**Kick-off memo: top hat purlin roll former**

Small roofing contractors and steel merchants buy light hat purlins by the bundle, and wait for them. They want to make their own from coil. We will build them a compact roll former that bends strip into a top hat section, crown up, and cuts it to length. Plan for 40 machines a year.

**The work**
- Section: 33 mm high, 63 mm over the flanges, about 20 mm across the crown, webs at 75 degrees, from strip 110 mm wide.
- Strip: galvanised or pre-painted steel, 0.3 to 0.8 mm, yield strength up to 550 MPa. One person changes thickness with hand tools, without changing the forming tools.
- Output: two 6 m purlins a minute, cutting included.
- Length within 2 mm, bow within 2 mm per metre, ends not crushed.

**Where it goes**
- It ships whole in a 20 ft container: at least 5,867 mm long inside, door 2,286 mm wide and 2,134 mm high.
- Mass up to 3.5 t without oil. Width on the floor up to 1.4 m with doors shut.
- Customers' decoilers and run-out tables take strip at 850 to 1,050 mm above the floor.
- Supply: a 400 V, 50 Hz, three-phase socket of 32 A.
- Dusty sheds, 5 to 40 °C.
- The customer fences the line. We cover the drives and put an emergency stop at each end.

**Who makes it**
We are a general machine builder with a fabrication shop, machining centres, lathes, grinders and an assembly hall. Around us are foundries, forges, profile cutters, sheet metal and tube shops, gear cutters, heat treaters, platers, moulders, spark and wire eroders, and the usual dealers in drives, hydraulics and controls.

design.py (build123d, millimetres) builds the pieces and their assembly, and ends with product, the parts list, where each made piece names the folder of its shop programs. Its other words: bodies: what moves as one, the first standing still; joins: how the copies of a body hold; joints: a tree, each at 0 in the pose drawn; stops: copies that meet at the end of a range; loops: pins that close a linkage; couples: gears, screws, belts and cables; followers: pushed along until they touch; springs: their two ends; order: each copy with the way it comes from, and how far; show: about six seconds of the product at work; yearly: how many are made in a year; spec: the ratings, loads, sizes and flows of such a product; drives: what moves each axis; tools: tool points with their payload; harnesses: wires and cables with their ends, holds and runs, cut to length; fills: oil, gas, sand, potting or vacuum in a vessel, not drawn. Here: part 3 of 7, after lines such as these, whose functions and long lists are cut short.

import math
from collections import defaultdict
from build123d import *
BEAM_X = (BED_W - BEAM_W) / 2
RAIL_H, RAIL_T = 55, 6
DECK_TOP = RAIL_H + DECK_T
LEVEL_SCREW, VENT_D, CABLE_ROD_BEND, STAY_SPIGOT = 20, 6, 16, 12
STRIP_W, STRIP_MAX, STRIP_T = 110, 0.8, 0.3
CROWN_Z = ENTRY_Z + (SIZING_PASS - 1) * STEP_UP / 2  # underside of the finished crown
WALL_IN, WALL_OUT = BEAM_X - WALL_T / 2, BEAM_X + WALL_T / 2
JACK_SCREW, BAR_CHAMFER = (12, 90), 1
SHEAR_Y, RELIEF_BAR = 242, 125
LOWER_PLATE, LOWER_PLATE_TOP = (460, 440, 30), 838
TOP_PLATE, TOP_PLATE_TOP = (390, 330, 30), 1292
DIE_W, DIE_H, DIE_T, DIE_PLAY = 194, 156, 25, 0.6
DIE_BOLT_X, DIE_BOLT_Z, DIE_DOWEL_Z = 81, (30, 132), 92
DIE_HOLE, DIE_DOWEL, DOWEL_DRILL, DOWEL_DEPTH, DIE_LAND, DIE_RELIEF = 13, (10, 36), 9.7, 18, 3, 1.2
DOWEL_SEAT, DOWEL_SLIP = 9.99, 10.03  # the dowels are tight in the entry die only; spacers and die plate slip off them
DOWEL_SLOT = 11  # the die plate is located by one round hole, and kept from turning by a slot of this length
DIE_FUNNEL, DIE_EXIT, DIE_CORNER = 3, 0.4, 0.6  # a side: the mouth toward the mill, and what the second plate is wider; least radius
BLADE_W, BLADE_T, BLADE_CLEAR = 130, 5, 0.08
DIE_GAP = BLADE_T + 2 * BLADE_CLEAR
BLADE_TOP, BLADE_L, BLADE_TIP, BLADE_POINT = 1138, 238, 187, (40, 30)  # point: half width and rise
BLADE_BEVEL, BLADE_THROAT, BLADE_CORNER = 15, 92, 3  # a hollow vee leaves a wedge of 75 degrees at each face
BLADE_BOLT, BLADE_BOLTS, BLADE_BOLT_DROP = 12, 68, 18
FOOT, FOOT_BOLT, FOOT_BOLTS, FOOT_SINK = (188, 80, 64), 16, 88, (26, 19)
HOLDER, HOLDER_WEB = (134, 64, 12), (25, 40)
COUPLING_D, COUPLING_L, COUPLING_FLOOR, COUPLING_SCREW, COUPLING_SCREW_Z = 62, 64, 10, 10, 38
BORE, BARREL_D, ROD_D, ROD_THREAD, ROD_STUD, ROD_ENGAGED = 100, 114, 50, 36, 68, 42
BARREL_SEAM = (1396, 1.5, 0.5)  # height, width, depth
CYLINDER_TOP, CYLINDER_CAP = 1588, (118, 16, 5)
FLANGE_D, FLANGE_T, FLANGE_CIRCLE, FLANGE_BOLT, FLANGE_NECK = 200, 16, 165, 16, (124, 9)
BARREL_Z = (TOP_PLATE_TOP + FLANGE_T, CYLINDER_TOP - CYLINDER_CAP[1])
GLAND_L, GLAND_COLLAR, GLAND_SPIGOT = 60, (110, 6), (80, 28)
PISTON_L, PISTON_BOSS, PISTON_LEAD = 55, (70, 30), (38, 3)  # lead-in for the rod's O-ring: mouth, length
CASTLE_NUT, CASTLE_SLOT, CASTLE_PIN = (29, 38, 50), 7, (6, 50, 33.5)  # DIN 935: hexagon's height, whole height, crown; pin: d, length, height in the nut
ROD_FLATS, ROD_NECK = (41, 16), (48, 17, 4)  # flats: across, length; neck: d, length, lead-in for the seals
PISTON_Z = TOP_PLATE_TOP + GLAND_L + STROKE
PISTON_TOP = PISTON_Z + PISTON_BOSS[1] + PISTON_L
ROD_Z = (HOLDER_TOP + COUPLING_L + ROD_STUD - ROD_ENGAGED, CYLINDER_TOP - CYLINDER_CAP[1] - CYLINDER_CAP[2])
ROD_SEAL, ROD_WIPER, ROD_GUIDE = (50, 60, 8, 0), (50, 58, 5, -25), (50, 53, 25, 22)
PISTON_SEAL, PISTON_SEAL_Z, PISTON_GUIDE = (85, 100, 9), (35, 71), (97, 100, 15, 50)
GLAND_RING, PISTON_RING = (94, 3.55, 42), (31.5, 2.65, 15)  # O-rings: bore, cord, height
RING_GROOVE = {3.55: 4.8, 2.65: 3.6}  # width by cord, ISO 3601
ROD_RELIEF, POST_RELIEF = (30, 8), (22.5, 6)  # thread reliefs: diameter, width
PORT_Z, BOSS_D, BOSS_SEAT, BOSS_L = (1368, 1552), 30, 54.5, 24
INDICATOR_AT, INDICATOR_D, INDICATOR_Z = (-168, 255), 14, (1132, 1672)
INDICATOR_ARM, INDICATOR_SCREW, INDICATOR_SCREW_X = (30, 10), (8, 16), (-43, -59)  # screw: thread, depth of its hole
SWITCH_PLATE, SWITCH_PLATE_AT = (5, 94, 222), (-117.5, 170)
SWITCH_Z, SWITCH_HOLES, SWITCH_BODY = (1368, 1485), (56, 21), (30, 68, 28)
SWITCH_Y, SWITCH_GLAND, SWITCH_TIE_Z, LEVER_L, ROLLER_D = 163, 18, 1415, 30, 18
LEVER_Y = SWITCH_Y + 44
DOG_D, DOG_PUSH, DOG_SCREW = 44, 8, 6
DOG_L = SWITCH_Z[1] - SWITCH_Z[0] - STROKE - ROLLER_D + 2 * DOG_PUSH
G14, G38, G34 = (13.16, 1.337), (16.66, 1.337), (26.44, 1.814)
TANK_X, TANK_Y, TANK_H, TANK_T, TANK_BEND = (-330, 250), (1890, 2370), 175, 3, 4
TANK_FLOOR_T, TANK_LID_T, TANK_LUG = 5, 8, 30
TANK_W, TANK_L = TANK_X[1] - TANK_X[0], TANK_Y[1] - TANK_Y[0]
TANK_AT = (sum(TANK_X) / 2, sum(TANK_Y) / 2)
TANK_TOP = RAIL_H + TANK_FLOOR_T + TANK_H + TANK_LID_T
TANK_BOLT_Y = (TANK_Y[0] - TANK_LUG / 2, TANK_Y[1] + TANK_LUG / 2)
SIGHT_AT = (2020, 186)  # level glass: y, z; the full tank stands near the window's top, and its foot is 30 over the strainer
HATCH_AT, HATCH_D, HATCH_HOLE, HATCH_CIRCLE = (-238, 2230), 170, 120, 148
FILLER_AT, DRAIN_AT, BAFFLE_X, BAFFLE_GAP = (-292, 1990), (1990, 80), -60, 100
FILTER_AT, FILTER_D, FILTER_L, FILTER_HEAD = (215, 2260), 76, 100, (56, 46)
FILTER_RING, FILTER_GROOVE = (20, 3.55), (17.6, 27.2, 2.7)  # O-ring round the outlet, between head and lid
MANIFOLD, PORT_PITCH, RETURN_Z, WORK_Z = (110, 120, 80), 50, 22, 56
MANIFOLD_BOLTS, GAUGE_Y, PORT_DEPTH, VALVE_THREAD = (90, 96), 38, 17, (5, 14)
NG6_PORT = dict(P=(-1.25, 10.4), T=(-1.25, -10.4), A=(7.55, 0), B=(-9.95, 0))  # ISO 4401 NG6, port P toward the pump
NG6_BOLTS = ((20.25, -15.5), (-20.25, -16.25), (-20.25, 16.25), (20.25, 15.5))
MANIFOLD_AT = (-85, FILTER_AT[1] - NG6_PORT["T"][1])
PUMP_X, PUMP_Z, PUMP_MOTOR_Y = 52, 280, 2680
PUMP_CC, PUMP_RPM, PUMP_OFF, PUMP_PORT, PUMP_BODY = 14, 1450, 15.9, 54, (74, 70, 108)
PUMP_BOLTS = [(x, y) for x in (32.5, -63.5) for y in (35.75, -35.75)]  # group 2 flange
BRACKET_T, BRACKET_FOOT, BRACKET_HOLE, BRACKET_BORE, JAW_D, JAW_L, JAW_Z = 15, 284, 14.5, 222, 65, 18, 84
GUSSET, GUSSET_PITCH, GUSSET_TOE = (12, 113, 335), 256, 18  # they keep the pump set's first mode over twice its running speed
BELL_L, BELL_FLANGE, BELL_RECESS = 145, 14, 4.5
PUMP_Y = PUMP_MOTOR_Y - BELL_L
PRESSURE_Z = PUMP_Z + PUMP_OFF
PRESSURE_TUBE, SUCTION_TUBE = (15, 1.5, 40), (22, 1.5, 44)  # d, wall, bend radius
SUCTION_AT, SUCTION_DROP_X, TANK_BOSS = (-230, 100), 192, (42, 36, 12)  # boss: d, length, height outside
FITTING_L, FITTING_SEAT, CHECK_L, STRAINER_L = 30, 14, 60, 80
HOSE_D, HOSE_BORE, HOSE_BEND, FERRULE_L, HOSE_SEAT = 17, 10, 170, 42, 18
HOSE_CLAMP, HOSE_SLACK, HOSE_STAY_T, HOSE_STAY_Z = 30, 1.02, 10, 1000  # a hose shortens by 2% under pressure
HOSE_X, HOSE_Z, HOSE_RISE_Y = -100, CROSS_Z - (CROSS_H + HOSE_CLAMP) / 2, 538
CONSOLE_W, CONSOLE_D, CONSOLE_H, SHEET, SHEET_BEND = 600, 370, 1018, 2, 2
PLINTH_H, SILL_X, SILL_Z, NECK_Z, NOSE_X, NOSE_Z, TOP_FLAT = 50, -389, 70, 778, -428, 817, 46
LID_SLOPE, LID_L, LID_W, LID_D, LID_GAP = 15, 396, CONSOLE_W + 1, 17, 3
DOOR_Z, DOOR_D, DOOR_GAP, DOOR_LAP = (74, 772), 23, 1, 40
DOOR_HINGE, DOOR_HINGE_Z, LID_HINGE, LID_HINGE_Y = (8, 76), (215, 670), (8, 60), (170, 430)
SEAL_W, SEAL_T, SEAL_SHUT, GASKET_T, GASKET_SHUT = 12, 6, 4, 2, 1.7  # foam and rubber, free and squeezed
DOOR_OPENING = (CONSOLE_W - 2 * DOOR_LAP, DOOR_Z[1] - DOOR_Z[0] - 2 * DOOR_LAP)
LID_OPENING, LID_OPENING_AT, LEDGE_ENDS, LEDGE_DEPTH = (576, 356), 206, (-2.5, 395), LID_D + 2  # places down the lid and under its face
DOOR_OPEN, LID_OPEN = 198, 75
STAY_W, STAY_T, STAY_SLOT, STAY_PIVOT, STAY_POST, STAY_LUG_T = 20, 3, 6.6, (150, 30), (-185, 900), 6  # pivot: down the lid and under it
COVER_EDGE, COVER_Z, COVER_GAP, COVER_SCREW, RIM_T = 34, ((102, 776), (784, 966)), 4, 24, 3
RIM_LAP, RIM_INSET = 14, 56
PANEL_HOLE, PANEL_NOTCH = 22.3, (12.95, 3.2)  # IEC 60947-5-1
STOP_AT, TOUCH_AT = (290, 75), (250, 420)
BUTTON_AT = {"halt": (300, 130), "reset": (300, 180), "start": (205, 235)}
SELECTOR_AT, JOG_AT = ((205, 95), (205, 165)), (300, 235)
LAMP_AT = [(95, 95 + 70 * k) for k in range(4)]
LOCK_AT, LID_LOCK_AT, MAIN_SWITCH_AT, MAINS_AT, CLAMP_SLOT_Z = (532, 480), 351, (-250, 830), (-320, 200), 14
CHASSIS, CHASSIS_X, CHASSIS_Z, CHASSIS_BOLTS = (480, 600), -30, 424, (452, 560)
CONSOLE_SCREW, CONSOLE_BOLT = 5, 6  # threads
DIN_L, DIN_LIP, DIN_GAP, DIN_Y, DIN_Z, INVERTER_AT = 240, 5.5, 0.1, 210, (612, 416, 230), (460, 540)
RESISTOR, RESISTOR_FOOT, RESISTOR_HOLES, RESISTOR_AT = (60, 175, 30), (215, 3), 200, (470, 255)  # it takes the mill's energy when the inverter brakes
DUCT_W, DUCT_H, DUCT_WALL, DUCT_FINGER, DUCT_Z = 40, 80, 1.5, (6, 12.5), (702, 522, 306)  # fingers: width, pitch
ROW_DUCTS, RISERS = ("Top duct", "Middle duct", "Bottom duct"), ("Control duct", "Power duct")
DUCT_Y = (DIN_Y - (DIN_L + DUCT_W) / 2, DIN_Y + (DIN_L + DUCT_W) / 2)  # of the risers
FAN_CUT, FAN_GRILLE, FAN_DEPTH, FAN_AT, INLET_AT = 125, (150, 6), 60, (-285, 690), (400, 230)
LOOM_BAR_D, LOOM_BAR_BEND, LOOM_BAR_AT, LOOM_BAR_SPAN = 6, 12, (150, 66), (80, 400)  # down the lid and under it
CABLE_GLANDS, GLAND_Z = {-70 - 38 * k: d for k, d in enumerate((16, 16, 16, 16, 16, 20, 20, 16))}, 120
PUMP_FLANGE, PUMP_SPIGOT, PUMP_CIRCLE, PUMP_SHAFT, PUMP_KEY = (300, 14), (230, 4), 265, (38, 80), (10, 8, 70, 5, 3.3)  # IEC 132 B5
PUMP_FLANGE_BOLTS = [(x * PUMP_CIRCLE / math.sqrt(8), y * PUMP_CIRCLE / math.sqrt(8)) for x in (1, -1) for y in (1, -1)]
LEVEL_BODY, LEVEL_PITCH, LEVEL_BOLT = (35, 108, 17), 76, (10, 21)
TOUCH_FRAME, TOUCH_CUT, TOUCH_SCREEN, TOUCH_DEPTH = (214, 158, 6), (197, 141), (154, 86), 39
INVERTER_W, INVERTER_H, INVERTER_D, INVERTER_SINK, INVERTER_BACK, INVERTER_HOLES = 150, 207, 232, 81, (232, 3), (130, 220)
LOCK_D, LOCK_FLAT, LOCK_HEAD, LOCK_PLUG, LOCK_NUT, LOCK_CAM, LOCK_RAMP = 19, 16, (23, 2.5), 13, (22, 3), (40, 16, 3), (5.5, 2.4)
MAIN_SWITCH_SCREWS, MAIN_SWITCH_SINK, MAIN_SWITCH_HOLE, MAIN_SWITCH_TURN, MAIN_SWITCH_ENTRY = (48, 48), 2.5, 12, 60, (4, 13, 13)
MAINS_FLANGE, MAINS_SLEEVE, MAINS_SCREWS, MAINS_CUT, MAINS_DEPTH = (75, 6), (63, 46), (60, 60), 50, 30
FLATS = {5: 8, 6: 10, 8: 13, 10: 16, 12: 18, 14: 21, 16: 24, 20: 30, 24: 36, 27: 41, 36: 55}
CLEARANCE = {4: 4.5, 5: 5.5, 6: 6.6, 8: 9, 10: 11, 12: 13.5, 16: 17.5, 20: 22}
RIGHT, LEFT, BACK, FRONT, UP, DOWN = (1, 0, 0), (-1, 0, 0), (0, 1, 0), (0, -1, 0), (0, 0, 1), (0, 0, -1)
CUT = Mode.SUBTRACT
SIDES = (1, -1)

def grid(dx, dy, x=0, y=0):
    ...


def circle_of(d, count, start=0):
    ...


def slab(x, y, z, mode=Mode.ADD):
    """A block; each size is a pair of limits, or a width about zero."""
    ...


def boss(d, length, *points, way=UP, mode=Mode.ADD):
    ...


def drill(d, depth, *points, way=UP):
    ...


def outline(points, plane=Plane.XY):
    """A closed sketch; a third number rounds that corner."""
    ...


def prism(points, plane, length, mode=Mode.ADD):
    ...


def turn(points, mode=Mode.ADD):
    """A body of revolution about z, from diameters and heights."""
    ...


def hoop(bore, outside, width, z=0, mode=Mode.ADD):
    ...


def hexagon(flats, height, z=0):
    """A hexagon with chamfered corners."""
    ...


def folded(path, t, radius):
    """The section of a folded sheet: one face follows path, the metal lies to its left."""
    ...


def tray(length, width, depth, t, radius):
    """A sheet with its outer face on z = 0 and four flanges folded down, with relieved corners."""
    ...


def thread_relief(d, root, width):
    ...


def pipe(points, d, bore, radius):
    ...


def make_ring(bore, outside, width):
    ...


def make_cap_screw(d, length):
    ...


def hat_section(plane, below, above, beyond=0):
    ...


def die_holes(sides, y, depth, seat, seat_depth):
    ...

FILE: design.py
def die_opening(y, more):
    return hat_section(Plane.XZ.shift_origin((0, 0, CROWN_Z - LOWER_PLATE_TOP)).offset(-y), -DIE_PLAY - more, STRIP_MAX + DIE_PLAY + more, 1.5 + more)


def make_entry_die():
    """y = 0 is the cutting face; a funnel leads the strip's end to the land without a step. The dowels are knocked out from behind for regrinding."""
    with BuildPart() as die:
        slab(DIE_W, (0, DIE_T), (0, DIE_H))
        extrude(die_opening(0, 0), DIE_LAND, dir=BACK, mode=CUT)
        loft([die_opening(DIE_LAND, 0), die_opening(DIE_T, DIE_FUNNEL)], ruled=True, mode=CUT)
        die_holes(SIDES, 0, DIE_T, DOWEL_SEAT, DIE_T)
    return die.part


def make_die_plate():
    """y = 0 is the cutting face; its land is wider than the entry die's, and behind it the opening is relieved."""
    with BuildPart() as die:
        slab(DIE_W, (0, DIE_T), (0, DIE_H))
        extrude(die_opening(0, DIE_EXIT), DIE_T, dir=BACK, mode=CUT)
        extrude(die_opening(DIE_LAND, DIE_RELIEF), DIE_T, dir=BACK, mode=CUT)
        die_holes(SIDES, 0, DIE_T, DOWEL_DRILL, DOWEL_DEPTH)
        with BuildSketch(Plane.XZ):
            with Locations((DIE_BOLT_X, DIE_DOWEL_Z)):
                Circle(DOWEL_SLIP / 2)
            with Locations((-DIE_BOLT_X, DIE_DOWEL_Z)):
                SlotOverall(DOWEL_SLOT, DOWEL_SLIP)
        extrude(amount=DOWEL_DEPTH, dir=BACK, mode=CUT)
    return die.part


def make_die_spacer():
    with BuildPart() as spacer:
        slab((BLADE_W / 2 + 0.1, DIE_W / 2), DIE_GAP, (0, DIE_H))
        die_holes((1,), -DIE_GAP / 2, DIE_GAP, DOWEL_SLIP, DIE_GAP)
    return spacer.part


def make_die_foot():
    with BuildPart() as foot:
        slab(*FOOT[:2], (0, FOOT[2]))
        chamfer(foot.edges().group_by(Axis.Z)[-1], BAR_CHAMFER)
        with Locations(*[(s * FOOT_BOLTS / 2, 0, FOOT[2]) for s in SIDES]):
            CounterBoreHole(CLEARANCE[FOOT_BOLT] / 2, FOOT_SINK[0] / 2, FOOT_SINK[1])
        drill(DIE_HOLE, FOOT[1], *[(s * DIE_BOLT_X, -FOOT[1] / 2, DIE_BOLT_Z[0]) for s in SIDES], way=BACK)
    return foot.part


def blade_throat(face):
    """The room between the blade's legs, on one of its faces."""
    reach, rise = BLADE_POINT
    side = [(BLADE_THROAT / 2, -BLADE_L - BLADE_T), (BLADE_THROAT / 2, rise - BLADE_TIP, BLADE_CORNER), (reach, rise - BLADE_TIP, BLADE_CORNER)]
    return outline(side + [(0, -BLADE_TIP)] + [(-x, *rest) for x, *rest in side[::-1]], Plane.XZ.offset(-face * BLADE_T / 2))


def make_blade():
    """The point pierces the crown, its raked flanks shear webs and flanges against both dies at once; the two legs guide it."""
    with BuildPart() as blade:
        slab(BLADE_W, BLADE_T, (-BLADE_L, 0))
        chamfer(blade.edges().filter_by(Axis.Y).group_by(Axis.Z)[0], BLADE_CORNER)
        for s in SIDES:
            extrude(blade_throat(s), BLADE_T / 2 / math.cos(math.radians(BLADE_BEVEL)), dir=Vector(0, -s, 0).rotate(Axis.X, -s * BLADE_BEVEL), mode=CUT)
        drill(DIE_HOLE, BLADE_T, *[(s * BLADE_BOLTS / 2, -BLADE_T / 2, -BLADE_BOLT_DROP) for s in SIDES], way=BACK)
    return blade.part


def make_blade_holder():
    with BuildPart() as holder:
        slab(*HOLDER[:2], (0, HOLDER[2]))
        slab(HOLDER[0], (BLADE_T / 2, BLADE_T / 2 + HOLDER_WEB[0]), (-HOLDER_WEB[1], 0))
        drill(BLADE_BOLT, HOLDER_WEB[0], *[(s * BLADE_BOLTS / 2, BLADE_T / 2, -BLADE_BOLT_DROP) for s in SIDES], way=BACK)
        drill(*INDICATOR_SCREW, *[(x, INDICATOR_AT[1] - SHEAR_Y, HOLDER[2]) for x in INDICATOR_SCREW_X], way=DOWN)
    return holder.part


def make_rod_coupling():
    with BuildPart() as coupling:
        turn([(0, 0), (COUPLING_D - 8, 0), (COUPLING_D, 4), (COUPLING_D, COUPLING_L - 2), (COUPLING_D - 4, COUPLING_L), (ROD_THREAD, COUPLING_L), (ROD_THREAD, COUPLING_FLOOR), (0, COUPLING_FLOOR)])
        drill(COUPLING_SCREW, COUPLING_D, (0, 0, COUPLING_SCREW_Z), way=FRONT)
    return coupling.part


def make_cylinder_barrel():
    length, (seam, width, depth) = BARREL_Z[1] - BARREL_Z[0], BARREL_SEAM
    with BuildPart() as barrel:
        turn([(BORE + 2, 0), (BARREL_D, 0), (BARREL_D, length), (BORE, length), (BORE, 4)])
        hoop(BARREL_D - 2 * depth, BARREL_D, width, seam - BARREL_Z[0], CUT)
        drill(BOSS_D, BOSS_L, *[(0, BOSS_SEAT, z - BARREL_Z[0]) for z in PORT_Z], way=BACK)
        drill(HOSE_BORE, BARREL_D, *[(0, 0, z - BARREL_Z[0]) for z in PORT_Z], way=BACK)
    return barrel.part


def make_cylinder_cap():
    d, t, spigot = CYLINDER_CAP
    with BuildPart() as cap:
        turn([(0, -spigot), (BORE - 0.2, -spigot), (BORE - 0.2, 0), (d, 0, 2), (d, 8, 2), (BARREL_D, 10), (BARREL_D, t, 2), (0, t)])
    return cap.part


def make_cylinder_flange():
    neck_d, top = FLANGE_NECK[0], FLANGE_T + FLANGE_NECK[1]
    with BuildPart() as flange:
        turn([(GLAND_COLLAR[0] + 0.5, 0), (FLANGE_D, 0), (FLANGE_D, FLANGE_T, 2), (neck_d + 4, FLANGE_T), (neck_d - 4, top), (BARREL_D + 0.2, top), (BARREL_D + 0.2, FLANGE_T),
              (BORE + 2, FLANGE_T), (BORE + 2, GLAND_COLLAR[1]), (GLAND_COLLAR[0] + 0.5, GLAND_COLLAR[1])])
        drill(FLANGE_BOLT, FLANGE_T, *[(x, y, 0) for x, y in circle_of(FLANGE_CIRCLE, 4, 45)])
    return flange.part


def make_port_boss():
    with BuildPart() as port:
        turn([(HOSE_BORE, 0), (BOSS_D - 0.2, 0), (BOSS_D - 0.2, BOSS_L), (G38[0], BOSS_L), (G38[0], 6), (HOSE_BORE, 6)])  # G3/8 port
    return port.part


def make_cylinder_gland():
    (collar_d, collar_t), (spigot_d, spigot_l), (ring_d, cord, ring_z) = GLAND_COLLAR, GLAND_SPIGOT, GLAND_RING
    with BuildPart() as gland:
        turn([(ROD_D + 0.4, -spigot_l), (spigot_d - 2, -spigot_l), (spigot_d - 0.1, 1 - spigot_l), (spigot_d - 0.1, 0), (collar_d, 0), (collar_d, collar_t), (BORE - 0.08, collar_t),
              (BORE - 0.08, GLAND_L - 3), (BORE - 2, GLAND_L), (ROD_D + 0.4, GLAND_L)])
        for groove in (ROD_SEAL, ROD_WIPER, ROD_GUIDE):
            hoop(*groove, mode=CUT)
        hoop(ring_d, BORE, RING_GROOVE[cord], ring_z - RING_GROOVE[cord] / 2, CUT)
    return gland.part


def make_piston():
    (boss_d, boss_l), top = PISTON_BOSS, PISTON_BOSS[1] + PISTON_L
    with BuildPart() as piston:
        turn([(ROD_THREAD, PISTON_LEAD[1]), (PISTON_LEAD[0], 0), (boss_d, 0), (boss_d, boss_l), (BORE - 0.5, boss_l), (BORE - 0.5, top), (ROD_THREAD, top)])
        for z in PISTON_SEAL_Z:
            hoop(*PISTON_SEAL, z, CUT)
        hoop(*PISTON_GUIDE, mode=CUT)
    return piston.part


def make_piston_rod():
    """Its flats hold it while the piston's nut is drawn to 750 N m."""
    shoulder, seat_end, top = [z - ROD_Z[0] for z in (PISTON_Z, PISTON_TOP - 6, ROD_Z[1])]
    (neck_d, neck_l, lead), (ring_d, cord, ring_z) = ROD_NECK, PISTON_RING
    with BuildPart() as rod:
        turn([(0, -ROD_STUD), (ROD_THREAD - 5, -ROD_STUD), (ROD_THREAD, 2.5 - ROD_STUD), *thread_relief(ROD_THREAD, *ROD_RELIEF), (neck_d, 0), (neck_d, neck_l), (ROD_D, neck_l + lead),
              (ROD_D, shoulder), (ROD_THREAD - 0.04, shoulder), (ROD_THREAD - 0.04, seat_end), (ROD_THREAD, seat_end), (ROD_THREAD, top - 2.5), (ROD_THREAD - 5, top), (0, top)])
        hoop(ring_d, ROD_THREAD, RING_GROOVE[cord], shoulder + ring_z - RING_GROOVE[cord] / 2, CUT)
        for s in SIDES:
            slab((s * ROD_FLATS[0] / 2, s * ROD_D), ROD_D, (0, ROD_FLATS[1]), CUT)
        drill(CASTLE_PIN[0], ROD_THREAD, (-ROD_THREAD / 2, 0, PISTON_TOP + CASTLE_PIN[2] - ROD_Z[0]), way=RIGHT)
    return rod.part


def make_piston_nut():
    body, height, crown = CASTLE_NUT
    with BuildPart() as castle:
        hexagon(FLATS[ROD_THREAD], body)
        boss(crown, height)
        drill(ROD_THREAD, height)
        with PolarLocations(0, 3):
            slab(2 * crown, CASTLE_SLOT, (body, height), CUT)
    return castle.part


def make_u_cup(bore, outside, width):
    """The lips face +z and stand a little proud of the groove."""
    middle = (bore + outside) / 2
    with BuildPart() as seal:
        turn([(bore, 0), (outside, 0), (outside + 0.6, width - 0.5), (middle + 2, width - 0.5), (middle, width / 2), (middle - 2, width - 0.5), (bore - 0.6, width - 0.5)])
    return seal.part


def make_indicator_arm():
    width, t = INDICATOR_ARM
    with BuildPart() as arm:
        slab((INDICATOR_AT[0] - width / 2 - 3, INDICATOR_SCREW_X[0] + 10), width, (0, t))
        fillet(arm.edges().filter_by(Axis.Z), 5)
        drill(INDICATOR_D + 1, t, (INDICATOR_AT[0], 0, 0))
        drill(CLEARANCE[INDICATOR_SCREW[0]], t, *[(x, 0, 0) for x in INDICATOR_SCREW_X])
    return arm.part


def make_switch_dog():
    with BuildPart() as dog:
        turn([(INDICATOR_D, 0), (DOG_D - 2, 0), (DOG_D, 1), (DOG_D, DOG_L - 1), (DOG_D - 2, DOG_L), (INDICATOR_D, DOG_L)])
        drill(DOG_SCREW, DOG_D, (0, 0, DOG_L / 2), way=BACK)
    return dog.part


def switch_screws(z):
    return grid(*SWITCH_HOLES, SWITCH_Y, z)


def make_switch_plate():
    t, width, height = SWITCH_PLATE
    with BuildPart() as plate:
        prism([(-width / 2, 0), (width / 2, 0), (width / 2, height, 3), (-width / 2, height, 3)], Plane.YZ.offset(-t / 2), t)
        drill(CLEARANCE[4], t, *[(-t / 2, y - SWITCH_PLATE_AT[1], z - TOP_PLATE_TOP) for level in SWITCH_Z for y, z in switch_screws(level)], way=RIGHT)
        drill(5, t, (-t / 2, 9 - width / 2, SWITCH_TIE_Z - TOP_PLATE_TOP), way=RIGHT)  # cable tie
    return plate.part


def make_limit_switch():
    """x = 0 is the mounting face; the cable gland points to -y."""
    depth, length, height = SWITCH_BODY
    with BuildPart() as switch:
        slab((-depth, 0), length, height)
        slab((-depth, -4), (length / 2, LEVER_Y - SWITCH_Y + 11), 22)
        boss(SWITCH_GLAND, SWITCH_GLAND, (-depth / 2, -length / 2, 0), way=FRONT)
        drill(4, 12, *[(0, y, z) for y, z in grid(*SWITCH_HOLES)], way=LEFT)
        drill(7.1, 20, (-depth, LEVER_Y - SWITCH_Y, 0), way=RIGHT)
    return switch.part

def make_limit_switch_lever():
    """The shaft runs along x from the head's face; the roller lies toward +y."""
    with BuildPart() as lever:
        boss(7, 28, (-10, 0, 0), way=RIGHT)
        with BuildSketch(Plane.YZ.offset(-13)):
            with Locations((LEVER_L / 2, 0)):
                SlotCenterToCenter(LEVER_L, 11)
        extrude(amount=4)
        boss(ROLLER_D, 9, (-13, LEVER_L, 0), way=LEFT)
    return lever.part


# ---------------------------------------------------------------- Hydraulics

def on_tank(x, y, z=0):
    return (x - TANK_AT[0], y - TANK_AT[1], z)


def make_tank_floor():
    with BuildPart() as floor:
        slab(TANK_W, TANK_L + 2 * TANK_LUG, (0, TANK_FLOOR_T))
        fillet(floor.edges().filter_by(Axis.Z), 8)
        drill(CLEARANCE[8], TANK_FLOOR_T, *[on_tank(s * BEAM_X, y) for s in SIDES for y in TANK_BOLT_Y])
    return floor.part


def make_tank_wall():
    x, y, foot = TANK_W / 2, TANK_L / 2, RAIL_H + TANK_FLOOR_T
    with BuildPart() as wall:
        prism(folded([(-x, y), (-x, -y), (x, -y), (x, y)], TANK_T, TANK_BEND), Plane.XY, TANK_H)
        drill(10.5, TANK_T, *[on_tank(TANK_X[1], SIGHT_AT[0], SIGHT_AT[1] + s * LEVEL_PITCH / 2 - foot) for s in SIDES], way=LEFT)
        drill(BOSS_D, TANK_T, on_tank(TANK_X[0], DRAIN_AT[0], DRAIN_AT[1] - foot), way=RIGHT)
    return wall.part


def make_tank_back():
    with BuildPart() as back:
        slab(TANK_W - 2 * TANK_T, (-TANK_T, 0), (0, TANK_H))
        drill(TANK_BOSS[0], TANK_T, (SUCTION_AT[0] - TANK_AT[0], 0, SUCTION_AT[1] - RAIL_H - TANK_FLOOR_T), way=FRONT)
    return back.part


def make_tank_baffle():
    with BuildPart() as baffle:
        slab(TANK_T, (BAFFLE_GAP - TANK_L, 0), (0, TANK_H - 20))
    return baffle.part


def filter_screws():
    return [(FILTER_AT[0], FILTER_AT[1] + s * FILTER_D / 2) for s in SIDES]


def hatch_screws():
    return [(HATCH_AT[0] + x, HATCH_AT[1] + y) for x, y in circle_of(HATCH_CIRCLE, 4, 45)]


def tank_lid_threads():
    return {G34[0]: [FILLER_AT], 6: filter_screws() + hatch_screws(), 8: grid(*MANIFOLD_BOLTS, *MANIFOLD_AT)}


def make_tank_lid():
    holes = {HATCH_HOLE: [HATCH_AT], PRESSURE_TUBE[0]: [FILTER_AT], **tank_lid_threads()}
    with BuildPart() as lid:
        slab(TANK_W, TANK_L, (-TANK_LID_T, 0))
        fillet(lid.edges().filter_by(Axis.Z).group_by(Axis.Y)[0], TANK_T + TANK_BEND)
        for d, places in holes.items():
            drill(d, TANK_LID_T, *[on_tank(*p) for p in places], way=DOWN)
    return lid.part


def hatch_plate(t, hole=0):
    with BuildPart() as plate:
        boss(HATCH_D, t)
        drill(CLEARANCE[6], t, *[(x, y, 0) for x, y in circle_of(HATCH_CIRCLE, 4, 45)])
        if hole:
            drill(hole, t)
    return plate.part


def make_tank_hatch():
    return hatch_plate(TANK_FLOOR_T)


def make_hatch_gasket():
    return hatch_plate(GASKET_T, HATCH_HOLE)


def make_suction_boss():
    return make_ring(G34[0], *TANK_BOSS[:2])  # G3/4 port


def make_drop_pipe():
    d, wall, _ = PRESSURE_TUBE
    return make_ring(d - 2 * wall, d, TANK_H - 30)


def make_strainer():
    with BuildPart() as strainer:
        turn([(19, -14), (G34[0], -14), (G34[0], 0), (60, 0), (60, STRAINER_L), (0, STRAINER_L), (0, STRAINER_L - 4), (19, STRAINER_L - 4)])
    return strainer.part


def make_filler_cap():
    with BuildPart() as cap:
        turn([(16, -12), (G34[0], -12), (G34[0], 0), (36, 0), (36, 10), (56, 10), (56, 42, 6), (0, 42), (0, 30), (16, 30)])
    return cap.part


def make_plug():
    with BuildPart() as plug:
        turn([(0, -12), (G38[0], -12), (G38[0], 0), (22, 0), (22, 4), (0, 4)])
        prism(circle_of(9.2, 6), Plane.XY.offset(-3), 7, CUT)
    return plug.part


def make_filter_head():
    width, height = FILTER_HEAD
    with BuildPart() as head:
        slab(width, FILTER_D + 16, (0, 8))
        slab(width, width, (0, height))
        boss(G34[0], 12, (0, 0, height))
        drill(CLEARANCE[6], 8, *[(0, s * FILTER_D / 2, 0) for s in SIDES])
        drill(G38[0], 13, (-width / 2, 0, RETURN_Z), way=RIGHT)
        drill(10, height, (-19, 0, RETURN_Z))
        drill(12, height + 12)
        hoop(*FILTER_GROOVE, mode=CUT)
    return head.part


def make_filter_can():
    with BuildPart() as can:
        turn([(G34[0], 0), (FILTER_D + 2, 0), (FILTER_D + 2, 6), (FILTER_D, 7), (FILTER_D, FILTER_L, 14), (0, FILTER_L), (0, FILTER_L - 8), (FILTER_D - 16, FILTER_L - 8), (FILTER_D - 16, 12), (G34[0], 12)])
        drill(8, 12, *[(x, y, 0) for x, y in circle_of(40, 6)])
    return can.part


def manifold_passages():
    """Each drilling: its mouth, way, diameter and depth, and the pipe thread in its mouth."""
    (width, length, height), port, pressure_z = MANIFOLD, NG6_PORT, PRESSURE_Z - TANK_TOP
    passages = [((*port[name], height), DOWN, 7, height - z, None) for name, z in dict(P=pressure_z, T=RETURN_Z, A=WORK_Z, B=WORK_Z).items()]
    passages += [((port["P"][0], GAUGE_Y, height), DOWN, 4, height - pressure_z, G14),
                 ((port["P"][0], length / 2, pressure_z), FRONT, 9, length / 2 - port["P"][1] + 2, G38), ((width / 2, port["T"][1], RETURN_Z), LEFT, 8, width / 2 + 4, G38)]
    for s, name in zip(SIDES, "AB"):
        passages += [((s * width / 2, 0, WORK_Z), (-s, 0, 0), 8, width / 2 - abs(port[name][0]) + 2, G38), ((s * PORT_PITCH / 2, -length / 2, WORK_Z), BACK, 9, length / 2 + 2, G38)]
    return passages


def make_manifold():
    """An NG6 subplate: P at the back, T at the right, A and B at the front, all G3/8."""
    width, length, height = MANIFOLD
    with BuildPart() as block:
        slab(width, length, (0, height))
        for at, way, d, depth, mouth in manifold_passages():
            drill(d, depth, at, way=way)
            if mouth:
                drill(mouth[0], PORT_DEPTH, at, way=way)
        drill(*VALVE_THREAD, *[(x, y, height) for x, y in NG6_BOLTS], way=DOWN)
        drill(CLEARANCE[8], height, *[(x, y, 0) for x, y in grid(*MANIFOLD_BOLTS)])
    return block.part


def make_valve_screw():
    with BuildPart() as screw:
        add(make_cap_screw(5, 85))
        hoop(7.8, 10, 5, mode=CUT)
    return screw.part


def make_pressure_gauge():
    with BuildPart() as gauge:
        boss(G14[0], 12, way=DOWN)
        slab(14, 14, (0, 22))
        boss(63, 28, (0, -10, 48), way=BACK)
        drill(57, 2, (0, 18, 48), way=FRONT)
    return gauge.part


def make_fitting(thread, tube_d, flats, length=FITTING_L):
    """A male stud coupling with its cutting ring and nut, ISO 8434-1."""
    with BuildPart() as fitting:
        boss(thread[0], 12, way=DOWN)
        hexagon(flats, length - 20)
        boss(tube_d + 6, length)
        hexagon(flats, 15, length - 15)
        drill(tube_d, FITTING_SEAT, (0, 0, length), way=DOWN)
        drill(thread[0] - 7, length + 12, (0, 0, -12))
    return fitting.part


def make_hose_end():
    with BuildPart() as end:
        boss(G38[0], 12, way=DOWN)
        hexagon(22, 12)
        boss(21, FERRULE_L)
        drill(HOSE_D, FERRULE_L, (0, 0, HOSE_SEAT))
        drill(HOSE_BORE, FERRULE_L, (0, 0, -12))
    return end.part


PORT_Y = SHEAR_Y + BOSS_SEAT + BOSS_L
MANIFOLD_FRONT, MANIFOLD_BACK = MANIFOLD_AT[1] - MANIFOLD[1] / 2, MANIFOLD_AT[1] + MANIFOLD[1] / 2
TUBE_START = FITTING_L - FITTING_SEAT
RETURN_X = (MANIFOLD_AT[0] + MANIFOLD[0] / 2, FILTER_AT[0] - FILTER_HEAD[0] / 2)


def hose_line(side, port_z):
    """From the manifold along the bed and up behind the shear, in the machine's own coordinates."""
    start, x, z = MANIFOLD_AT[0] + side * PORT_PITCH / 2, HOSE_X + side * PORT_PITCH / 2, TANK_TOP + WORK_Z
    return [(start, MANIFOLD_FRONT - HOSE_SEAT, z), (start, MANIFOLD_FRONT - 160, z), (x, MANIFOLD_FRONT - 480, HOSE_Z), (x, HOSE_RISE_Y, HOSE_Z),
            (x, HOSE_RISE_Y, port_z - 215), (0, HOSE_RISE_Y, port_z), (0, PORT_Y + HOSE_SEAT, port_z)]


def hose_length(side, port_z):
    """The next cut length, in steps of 50, over the route and its slack."""
    return 50 * math.ceil(FilletPolyline(*hose_line(side, port_z), radius=HOSE_BEND).length * HOSE_SLACK / 50)


def make_hose(side, port_z):
    return pipe(hose_line(side, port_z), HOSE_D, HOSE_BORE, HOSE_BEND)


def make_hose_stay():
    """It stands out from the left wall, and its clamp keeps the rising hoses clear of shaft and strip."""
    with BuildPart() as stay:
        slab((-WALL_IN, HOSE_X + (PORT_PITCH + HOSE_CLAMP) / 2), (-HOSE_STAY_T, 0), HOSE_CLAMP)
        drill(VENT_D, HOSE_STAY_T, (HOSE_X, 0, 0), way=FRONT)
    return stay.part


def make_hose_clamp():
    with BuildPart() as clamp:
        slab(PORT_PITCH + HOSE_CLAMP, HOSE_CLAMP, HOSE_CLAMP)
        drill(HOSE_D, HOSE_CLAMP, *[(s * PORT_PITCH / 2, -HOSE_CLAMP / 2, 0) for s in SIDES], way=BACK)
        drill(CLEARANCE[6], HOSE_CLAMP, (0, 0, -HOSE_CLAMP / 2))
    return clamp.part


def steel_tube(corners, d, wall, radius):
    return pipe(corners, d, d - 2 * wall, radius)


def pressure_line():
    """Like the suction line, it is drawn about the point between the pump's ports."""
    x = MANIFOLD_AT[0] + NG6_PORT["P"][0] - PUMP_X
    return [(-PUMP_BODY[1] / 2 - TUBE_START, 0, 0), (x, 0, 0), (x, MANIFOLD_BACK + CHECK_L - FITTING_SEAT - PUMP_Y + PUMP_PORT, 0)]


def make_pressure_tube():
    return steel_tube(pressure_line(), *PRESSURE_TUBE)


def suction_line():
    drop, x, z = SUCTION_DROP_X - PUMP_X, SUCTION_AT[0] - PUMP_X, SUCTION_AT[1] - PRESSURE_Z
    return [(PUMP_BODY[1] / 2 + TUBE_START, 0, 0), (drop, 0, 0), (drop, 0, z), (x, 0, z), (x, TANK_Y[1] + TANK_BOSS[2] + TUBE_START - PUMP_Y + PUMP_PORT, z)]


def make_suction_tube():
    return steel_tube(suction_line(), *SUCTION_TUBE)


def make_return_tube():
    d, wall, _ = PRESSURE_TUBE
    return make_ring(d - 2 * wall, d, RETURN_X[1] - RETURN_X[0] - 2 * TUBE_START)


def make_pump_bracket():
    """It stands round the bell, and the motor's bolts draw the bell's flange against it; z is the motor's axis, +x down."""
    height = PUMP_Z - DECK_TOP
    with BuildPart() as bracket:
        slab((-BRACKET_FOOT / 2, height), BRACKET_FOOT, (0, BRACKET_T))
        fillet(bracket.edges().filter_by(Axis.Z).group_by(Axis.X)[0], 8)
        drill(BRACKET_BORE, BRACKET_T)
        drill(BRACKET_HOLE, BRACKET_T, *[(x, y, 0) for x, y in PUMP_FLANGE_BOLTS])
    return bracket.part


def make_pump_gusset():
    """y = 0 is the bracket's face toward the pump; the corner is cut back for the bracket's seam."""
    (t, length, height), toe = GUSSET, GUSSET_TOE
    with BuildPart() as gusset:
        prism([(-length, 0), (-toe, 0), (0, toe), (0, height), (-toe, height), (-length, toe)], Plane.YZ.offset(-t / 2), t)
    return gusset.part


def make_bell_housing():
    """IEC 132 B5 bell: its recess takes the motor's spigot, and so centres the pump."""
    with BuildPart() as bell:
        turn([(200, BELL_RECESS), (PUMP_SPIGOT[0], BELL_RECESS), (PUMP_SPIGOT[0], 0), (PUMP_FLANGE[0], 0), (PUMP_FLANGE[0], BELL_FLANGE), (215, BELL_FLANGE),
              (170, BELL_L), (36.5, BELL_L), (36.5, BELL_L - 6), (80, BELL_L - 6), (80, BELL_L - 18), (158, BELL_L - 18)])
        drill(BRACKET_HOLE, BELL_FLANGE, *[(x, y, 0) for x, y in PUMP_FLANGE_BOLTS])
        drill(8, 16, *[(x, y, BELL_L) for x, y in PUMP_BOLTS], way=DOWN)
    return bell.part


def make_pump():
    height, width, length = PUMP_BODY
    with BuildPart() as pump:
        with BuildSketch():
            with Locations((-PUMP_OFF, 0)):
                RectangleRounded(116, 92, 10)
        extrude(amount=-16)
        with BuildSketch():
            with Locations((-PUMP_OFF, 0)):
                RectangleRounded(height, width, 14)
        extrude(amount=-length)
        boss(36.5, 5)
        drill(CLEARANCE[8], 16, *[(x, y, 0) for x, y in PUMP_BOLTS], way=DOWN)
        drill(16.6, 35, (0, 0, 5), way=DOWN)
        drill(G34[0], 17, (-PUMP_OFF, -width / 2, -PUMP_PORT), way=BACK)
        drill(G38[0], 14, (-PUMP_OFF, width / 2, -PUMP_PORT), way=FRONT)
    return pump.part


def make_pump_shaft():
    with BuildPart() as shaft:
        turn([(0, -30), (16.5, -30), (16.5, 10), (13, 39), (12, 39), (12, 56), (0, 56)])  # taper 1:8
        slab(4, (0, 9.4), (16, 30))  # Woodruff key
    return shaft.part


def coupling_jaws(z, start, count, spread):
    for k in range(count):
        with BuildSketch(Plane.XZ.rotated((0, 0, start + 360 * k / count))) as jaw:
            with Locations((14, z)):
                Rectangle(JAW_D / 2 - 14, JAW_L, align=Align.MIN)
        revolve(jaw.sketch, Axis.Z, spread)


def make_motor_hub():
    """Like the spider and the pump's hub, it is drawn in the motor's coordinates."""
    with BuildPart() as hub:
        boss(JAW_D, 40, (0, 0, PUMP_SHAFT[1]), way=DOWN)
        drill(*PUMP_SHAFT)
        slab(PUMP_KEY[0], (0, PUMP_SHAFT[0] / 2 + PUMP_KEY[4]), (0, PUMP_SHAFT[1]), CUT)
        hoop(28, JAW_D, JAW_Z - PUMP_SHAFT[1], PUMP_SHAFT[1])
        coupling_jaws(JAW_Z, 0, 3, 36)
    return hub.part


def make_spider():
    with BuildPart() as spider:
        hoop(23, 28, JAW_L, JAW_Z)
        coupling_jaws(JAW_Z, 36, 6, 24)
    return spider.part


def make_pump_hub():
    face, start = BELL_L, JAW_Z + JAW_L
    with BuildPart() as hub:
        turn([(13, start), (JAW_D, start), (JAW_D, face - 10), (16.5, face - 10), (13, face - 39)])
        slab(4, (-9.6, 0), (face - 39, face), CUT)
        coupling_jaws(JAW_Z, 60, 3, 36)
    return hub.part


# ---------------------------------------------------------------- Console

LID_DOWN = Vector(-math.cos(math.radians(LID_SLOPE)), 0, -math.sin(math.radians(LID_SLOPE)))
LID_OUT = Vector(LID_DOWN.Z, 0, -LID_DOWN.X)
LID_EDGE = Vector(-TOP_FLAT - LID_GAP, 0, CONSOLE_H)
INNER_W = CONSOLE_W - 2 * SHEET
FRAME_PLANE = Plane.XZ.offset(SHEET - CONSOLE_W)
WINDOW_Y, WINDOW_Z = (COVER_EDGE - COVER_GAP, CONSOLE_W - COVER_EDGE + COVER_GAP), (COVER_Z[0][0] - COVER_GAP, COVER_Z[1][1] + COVER_GAP)


def under_lid(x):
    """The point of the sloping edge that the lid's skirt rests on."""
    skirt = LID_EDGE - LID_OUT * LID_D
    return (x, skirt.Z + (x - skirt.X) * math.tan(math.radians(LID_SLOPE)))


def on_lid(down, along):
    return (LID_L / 2 - down, along - CONSOLE_W / 2, 0)


def make_console_near_side():
    """It lies flat, with its outer face toward +z, and has no louvres: air comes in only through the door's filter."""
    with BuildPart() as side:
        prism([(0, PLINTH_H), (0, CONSOLE_H, SHEET + SHEET_BEND), (-TOP_FLAT, CONSOLE_H), under_lid(-TOP_FLAT - LID_OUT.X * LID_D), under_lid(NOSE_X),
               (NOSE_X, NOSE_Z, SHEET + SHEET_BEND), (-CONSOLE_D, NECK_Z, SHEET_BEND), (-CONSOLE_D, SILL_Z, SHEET_BEND),
               (SILL_X, SILL_Z, SHEET + SHEET_BEND), (SILL_X, PLINTH_H)], Plane.XY, SHEET)
    return side.part


def make_console_far_side():
    near = make_console_near_side()
    with BuildPart() as side:
        mirror(near, Plane.XY)
        drill(MAIN_SWITCH_HOLE, SHEET, (*MAIN_SWITCH_AT, 0), way=DOWN)
        drill(CLEARANCE[4], SHEET, *[(x, y, 0) for x, y in grid(*MAIN_SWITCH_SCREWS, *MAIN_SWITCH_AT)], way=DOWN)
        drill(MAINS_CUT, SHEET, (*MAINS_AT, 0), way=DOWN)
        drill(CLEARANCE[CONSOLE_SCREW], SHEET, *[(x, y, 0) for x, y in grid(*MAINS_SCREWS, *MAINS_AT)], way=DOWN)
        for x, d in CABLE_GLANDS.items():
            drill(d + 0.5, SHEET, (x, GLAND_Z, 0), way=DOWN)
        with Locations(FAN_AT):
            Box(FAN_CUT, FAN_CUT, 2 * SHEET, mode=CUT)
    return side.part


def make_console_plinth():
    with BuildPart() as plinth:
        tray(CONSOLE_D + DOOR_D, CONSOLE_W, PLINTH_H, SHEET, SHEET_BEND)
    return plinth.part


def make_console_back():
    lip = Vector(-TOP_FLAT, 0, CONSOLE_H) - LID_OUT * (LEDGE_DEPTH + SHEET)
    with BuildPart() as back:
        prism(folded([(-25, PLINTH_H), (0, PLINTH_H), (0, CONSOLE_H), (-TOP_FLAT, CONSOLE_H), (lip.X, lip.Z)], SHEET, SHEET_BEND), FRAME_PLANE, INNER_W)
        slab((-SHEET, 0), WINDOW_Y, WINDOW_Z, CUT)
    return back.part


def make_console_front():
    with BuildPart() as front:
        sill = [(-CONSOLE_D, SILL_Z), (SILL_X, SILL_Z), (SILL_X, PLINTH_H)]
        prism(folded([under_lid(NOSE_X), (NOSE_X, NOSE_Z), (-CONSOLE_D, NECK_Z), *sill], SHEET, SHEET_BEND), FRAME_PLANE, INNER_W)
        slab((-CONSOLE_D, SHEET - CONSOLE_D), (DOOR_LAP, CONSOLE_W - DOOR_LAP), (DOOR_Z[0] + DOOR_LAP, DOOR_Z[1] - DOOR_LAP), CUT)
    return front.part


def cover_screws(span):
    return grid(CONSOLE_W - 2 * (COVER_EDGE + COVER_SCREW), span[1] - span[0] - 2 * COVER_SCREW, CONSOLE_W / 2, sum(span) / 2)


def cover_window(span, z=0):
    slab((-RIM_T, 0), (COVER_EDGE + RIM_INSET, CONSOLE_W - COVER_EDGE - RIM_INSET), (span[0] + RIM_LAP - z, span[1] - RIM_LAP - z), CUT)


def make_cover_rim():
    """It reaches from side to side and backs the strips beside the covers."""
    with BuildPart() as rim:
        slab((-RIM_T, 0), (SHEET, CONSOLE_W - SHEET), (WINDOW_Z[0] - RIM_LAP, WINDOW_Z[1] + RIM_LAP))
        for span in COVER_Z:
            cover_window(span)
            drill(CONSOLE_SCREW, RIM_T, *[(0, y, z) for y, z in cover_screws(span)], way=LEFT)
    return rim.part


def back_cover(span, t=SHEET):
    with BuildPart() as cover:
        slab((-t, 0), (COVER_EDGE, CONSOLE_W - COVER_EDGE), (0, span[1] - span[0]))
        fillet(cover.edges().filter_by(Axis.X), 3)
        drill(CLEARANCE[CONSOLE_SCREW], t, *[(0, y, z - span[0]) for y, z in cover_screws(span)], way=LEFT)
    return cover.part


def make_lower_cover():
    return back_cover(COVER_Z[0])


def make_upper_cover():
    return back_cover(COVER_Z[1])


def cover_gasket(span):
    with BuildPart() as gasket:
        add(back_cover(span, GASKET_T))
        cover_window(span, span[0])
    return gasket.part


def make_lower_gasket():
    return cover_gasket(COVER_Z[0])


def make_upper_gasket():
    return cover_gasket(COVER_Z[1])


def collar_half(opening, depth):
    """Two of these stand round an opening, stiffen its edge and press into the seal of a leaf of that depth."""
    x, y = [size / 2 + SHEET for size in opening]
    with BuildPart() as collar:
        prism(folded([(x, 0), (x, y), (-x, y), (-x, 0)], SHEET, SHEET_BEND), Plane.XY, depth - SHEET - SEAL_SHUT)
    return collar.part


def make_door_collar():
    return collar_half(DOOR_OPENING, DOOR_D)


def make_lid_collar():
    return collar_half(LID_OPENING, LEDGE_DEPTH)


def foam_seal(opening):
    with BuildPart() as seal:
        with BuildSketch():
            RectangleRounded(*(size + SHEET + SEAL_W for size in opening), SEAL_W / 2)
            RectangleRounded(*(size + SHEET - SEAL_W for size in opening), SHEET_BEND, mode=CUT)
        extrude(amount=SEAL_T)
    return seal.part


def make_door_seal():
    return foam_seal(DOOR_OPENING)


def make_lid_seal():
    return foam_seal(LID_OPENING)


def make_lid_ledge():
    """It lies between the sides, under their sloping edges, and carries the lid's collar; y runs up the slope."""
    with BuildPart() as ledge:
        slab(INNER_W, tuple(LID_OPENING_AT - down for down in LEDGE_ENDS), (-SHEET, 0))
        with BuildSketch():
            RectangleRounded(*LID_OPENING, SHEET_BEND)
        extrude(amount=-SHEET, mode=CUT)
    return ledge.part


def lock_hole(x, y):
    with BuildSketch() as hole:
        with Locations((x, y)):
            Circle(LOCK_D / 2 + 0.1)
            Rectangle(2 * LOCK_D, LOCK_FLAT + 0.2, mode=Mode.INTERSECT)
    extrude(hole.sketch, -SHEET, mode=CUT)


def make_console_door():
    """z points out, y up."""
    with BuildPart() as door:
        tray(CONSOLE_W, DOOR_Z[1] - DOOR_Z[0], DOOR_D - DOOR_GAP, SHEET, SHEET_BEND)
        lock_hole(CONSOLE_W / 2 - LOCK_AT[0], LOCK_AT[1] - sum(DOOR_Z) / 2)
        with Locations((CONSOLE_W / 2 - INLET_AT[0], INLET_AT[1] - sum(DOOR_Z) / 2)):
            Box(FAN_CUT, FAN_CUT, 2 * SHEET, mode=CUT)
    return door.part


def make_air_filter():
    """It clips into its cut-out; z points out of the console."""
    size, height = FAN_GRILLE
    with BuildPart() as grille:
        slab(size, size, (0, height))
        fillet(grille.edges().filter_by(Axis.Z), 5)
        slab(FAN_CUT - 0.4, FAN_CUT - 0.4, (-20, 0))
        for s in SIDES:
            prism([(s * (FAN_CUT / 2 + x), z - SHEET) for x, z in ((-1, -0.1), (0.8, -0.1), (-1, -10))], Plane.XZ.offset(-15), 30)  # catches
        slab(FAN_CUT - 4, FAN_CUT - 4, (-20, 2), CUT)
        with GridLocations(0, 12, 1, 10):
            slab(FAN_CUT - 8, 8, (0, height), CUT)
    return grille.part


def make_filter_fan():
    with BuildPart() as fan:
        add(make_air_filter())
        slab(FAN_CUT - 2, FAN_CUT - 2, (-FAN_DEPTH, -20))
        hoop(50, FAN_CUT - 10, FAN_DEPTH - 20, -FAN_DEPTH, CUT)
        with PolarLocations(0, 2, 0, 180):
            slab(FAN_CUT - 6, 5, (-FAN_DEPTH, 4 - FAN_DEPTH))
    return fan.part


def make_console_lid():
    with BuildPart() as lid:
        tray(LID_L, LID_W, LID_D, SHEET, SHEET_BEND)
        drill(PANEL_HOLE, SHEET, *[on_lid(*p) for p in (STOP_AT, *BUTTON_AT.values(), *SELECTOR_AT, JOG_AT, *LAMP_AT)], way=DOWN)  # 22 hole
        with Locations(*[on_lid(*p) for p in (*BUTTON_AT.values(), *SELECTOR_AT, JOG_AT)]):
            Box(*PANEL_NOTCH, 2 * SHEET, align=(Align.MIN, Align.CENTER, Align.CENTER), mode=CUT)
        with Locations(on_lid(*TOUCH_AT)):
            Box(TOUCH_CUT[1], TOUCH_CUT[0], 2 * SHEET, mode=CUT)
        lock_hole(LID_L / 2 - LID_LOCK_AT, 0)
    return lid.part


def lid_axis():
    """The hinge barrels lie in the groove between the bent edges of lid and back."""
    bend = SHEET + SHEET_BEND
    centres = Vector(bend / math.tan(math.radians(45 - LID_SLOPE / 2)) - TOP_FLAT, 0, CONSOLE_H - bend), LID_EDGE + (LID_DOWN - LID_OUT) * bend
    between = (centres[0] - centres[1]) / 2
    return centres[1] + between + between.normalized().rotate(Axis.Y, -90) * math.sqrt((bend + LID_HINGE[0] / 2) ** 2 - between.length ** 2)


LID_AXIS = lid_axis()
STAY_EYE, STAY_PIN = LID_EDGE + LID_DOWN * STAY_PIVOT[0] - LID_OUT * STAY_PIVOT[1], Vector(STAY_POST[0], 0, STAY_POST[1])
STAY_REACH = [round(((STAY_EYE - LID_AXIS).rotate(Axis.Y, angle) + LID_AXIS - STAY_PIN).length, 1) for angle in (0, LID_OPEN)]
CHASSIS_POST_L = -CHASSIS_X - SHEET - RIM_T


def make_lid_stay():
    shut, opened = STAY_REACH
    with BuildPart() as stay:
        with BuildSketch():
            SlotCenterPoint((opened / 2, 0), (0, 0), STAY_W)
            SlotCenterPoint(((shut - 10 + opened) / 2, 0), (opened, 0), STAY_SLOT, mode=CUT)
            Circle(STAY_SLOT / 2, mode=CUT)
        extrude(amount=STAY_T)
    return stay.part


def make_stay_lug():
    half, top = STAY_W / 2, STAY_PIVOT[1] - SHEET
    with BuildPart() as lug:
        prism([(-half, -half, 5), (half, -half, 5), (2 * half, top), (-2 * half, top)], Plane.XY, STAY_LUG_T)
        drill(CONSOLE_BOLT, STAY_LUG_T)
    return lug.part


def panel_clamp_places():
    return [Location((x, y, -CLAMP_SLOT_Z), (0, 0, 0 if y > 0 else 180)) for x, y in grid(TOUCH_CUT[0] - 40, TOUCH_CUT[1] - 1)]


def make_panel_clamp():
    """It hooks into a slot of the touch panel, and its screw bears on the lid."""
    with BuildPart() as clamp:
        slab(10, (-4, 0), 4)
        slab(12, (0, 9), 10)
        boss(4, CLAMP_SLOT_Z + 8, (0, 5, CLAMP_SLOT_Z - SHEET), way=DOWN)
    return clamp.part


def make_hinge_pin_half(d, length):
    with BuildPart() as half:
        turn([(0, -length / 2), (d / 2, -length / 2), (d, d / 2 - length / 2), (d, 0), (0.55 * d, 0), (0.55 * d, length / 3), (0, length / 3)])
    return half.part


def make_hinge_eye_half(d, length):
    with BuildPart() as half:
        turn([(0.55 * d + 0.1, 0), (d, 0), (d, length / 2 - d / 2), (d / 2, length / 2), (0, length / 2), (0, length / 3 + 1), (0.55 * d + 0.1, length / 3 + 1)])
    return half.part


def make_door_hinge(half, side):
    """Each half has a flat lug that lies on its sheet."""
    d, length = DOOR_HINGE
    with BuildPart() as hinge:
        add(half(d, length))
        slab((0, side * d), (d / 2 - 1.5, d / 2), (-side, side * (d - length) / 2))
    return hinge.part


def make_chassis_post():
    return make_ring(CONSOLE_BOLT, 16, CHASSIS_POST_L)


def ducts():
    """Length, middle (y, z) and way of each wiring duct."""
    riser = DUCT_Z[0] - DUCT_Z[-1]
    return dict(zip(ROW_DUCTS + RISERS, [(DIN_L + DUCT_W, (DIN_Y + DUCT_W / 2, DUCT_Z[0]), BACK), *[(DIN_L, (DIN_Y, z), BACK) for z in DUCT_Z[1:]],
                                         *[(riser, (y, DUCT_Z[-1] + (riser - DUCT_W) / 2), UP) for y in DUCT_Y]]))


def chassis_screws():
    """Those of the rails, of the inverter and its resistor, and of the ducts."""
    return ([(DIN_Y + s * (DIN_L / 2 - 8), z) for z in DIN_Z for s in SIDES],
            grid(*INVERTER_HOLES, *INVERTER_AT) + [(RESISTOR_AT[0], RESISTOR_AT[1] + s * RESISTOR_HOLES / 2) for s in SIDES],
            [(y + s * way[1] * (length - DUCT_W) / 2, z + s * way[2] * (length - DUCT_W) / 2) for length, (y, z), way in ducts().values() for s in SIDES])


def make_duct(name):
    """Its fingers are broken out where wires leave it."""
    (finger, pitch), length = DUCT_FINGER, ducts()[name][0]
    count, local = int(length / pitch), PLACES[name][0].inverse()
    exits = [(local * Pos(p)).position for p in DUCT_EXITS]
    fingers = [((k - (count - 1) / 2) * pitch, s * (DUCT_W - DUCT_WALL) / 2) for k in range(count) for s in SIDES]
    with BuildPart() as duct:
        slab(length - 1, DUCT_W, (0, DUCT_WALL))
        with Locations(*[(x, y) for x, y in fingers if all(math.hypot(p.X - x, p.Y - y) > DUCT_W / 2 for p in exits)]):
            slab(finger, DUCT_WALL, (0, DUCT_H))
        slab(length, DUCT_W - DUCT_WALL, (DUCT_H - 3, DUCT_H - 1), CUT)  # notch for the cover
        drill(CLEARANCE[CONSOLE_SCREW], DUCT_WALL, *[(s * (length - DUCT_W) / 2, 0, 0) for s in SIDES])
    return duct.part


def make_duct_cover(length):
    inner = DUCT_W / 2 - DUCT_WALL
    half = [(DUCT_W / 2, DUCT_WALL), (DUCT_W / 2, 0), (inner, 0), (inner, -1.1), (inner + 0.5, -1.1), (inner - 0.3, -2.8), (inner - 1, -2.8), (inner - 1, 0)]
    with BuildPart() as cover:
        prism([(s * y, DUCT_H + z) for s in SIDES for y, z in half[::s]], Plane.YZ.offset(0.5 - length / 2), length - 1)
    return cover.part


def loom_bar_line():
    (down, depth), (first, last) = LOOM_BAR_AT, LOOM_BAR_SPAN
    return [(*on_lid(down, along)[:2], z) for along, z in ((first, -SHEET), (first, -depth), (last, -depth), (last, -SHEET))]


def make_loom_bar():
    return pipe(loom_bar_line(), LOOM_BAR_D, 0, LOOM_BAR_BEND)
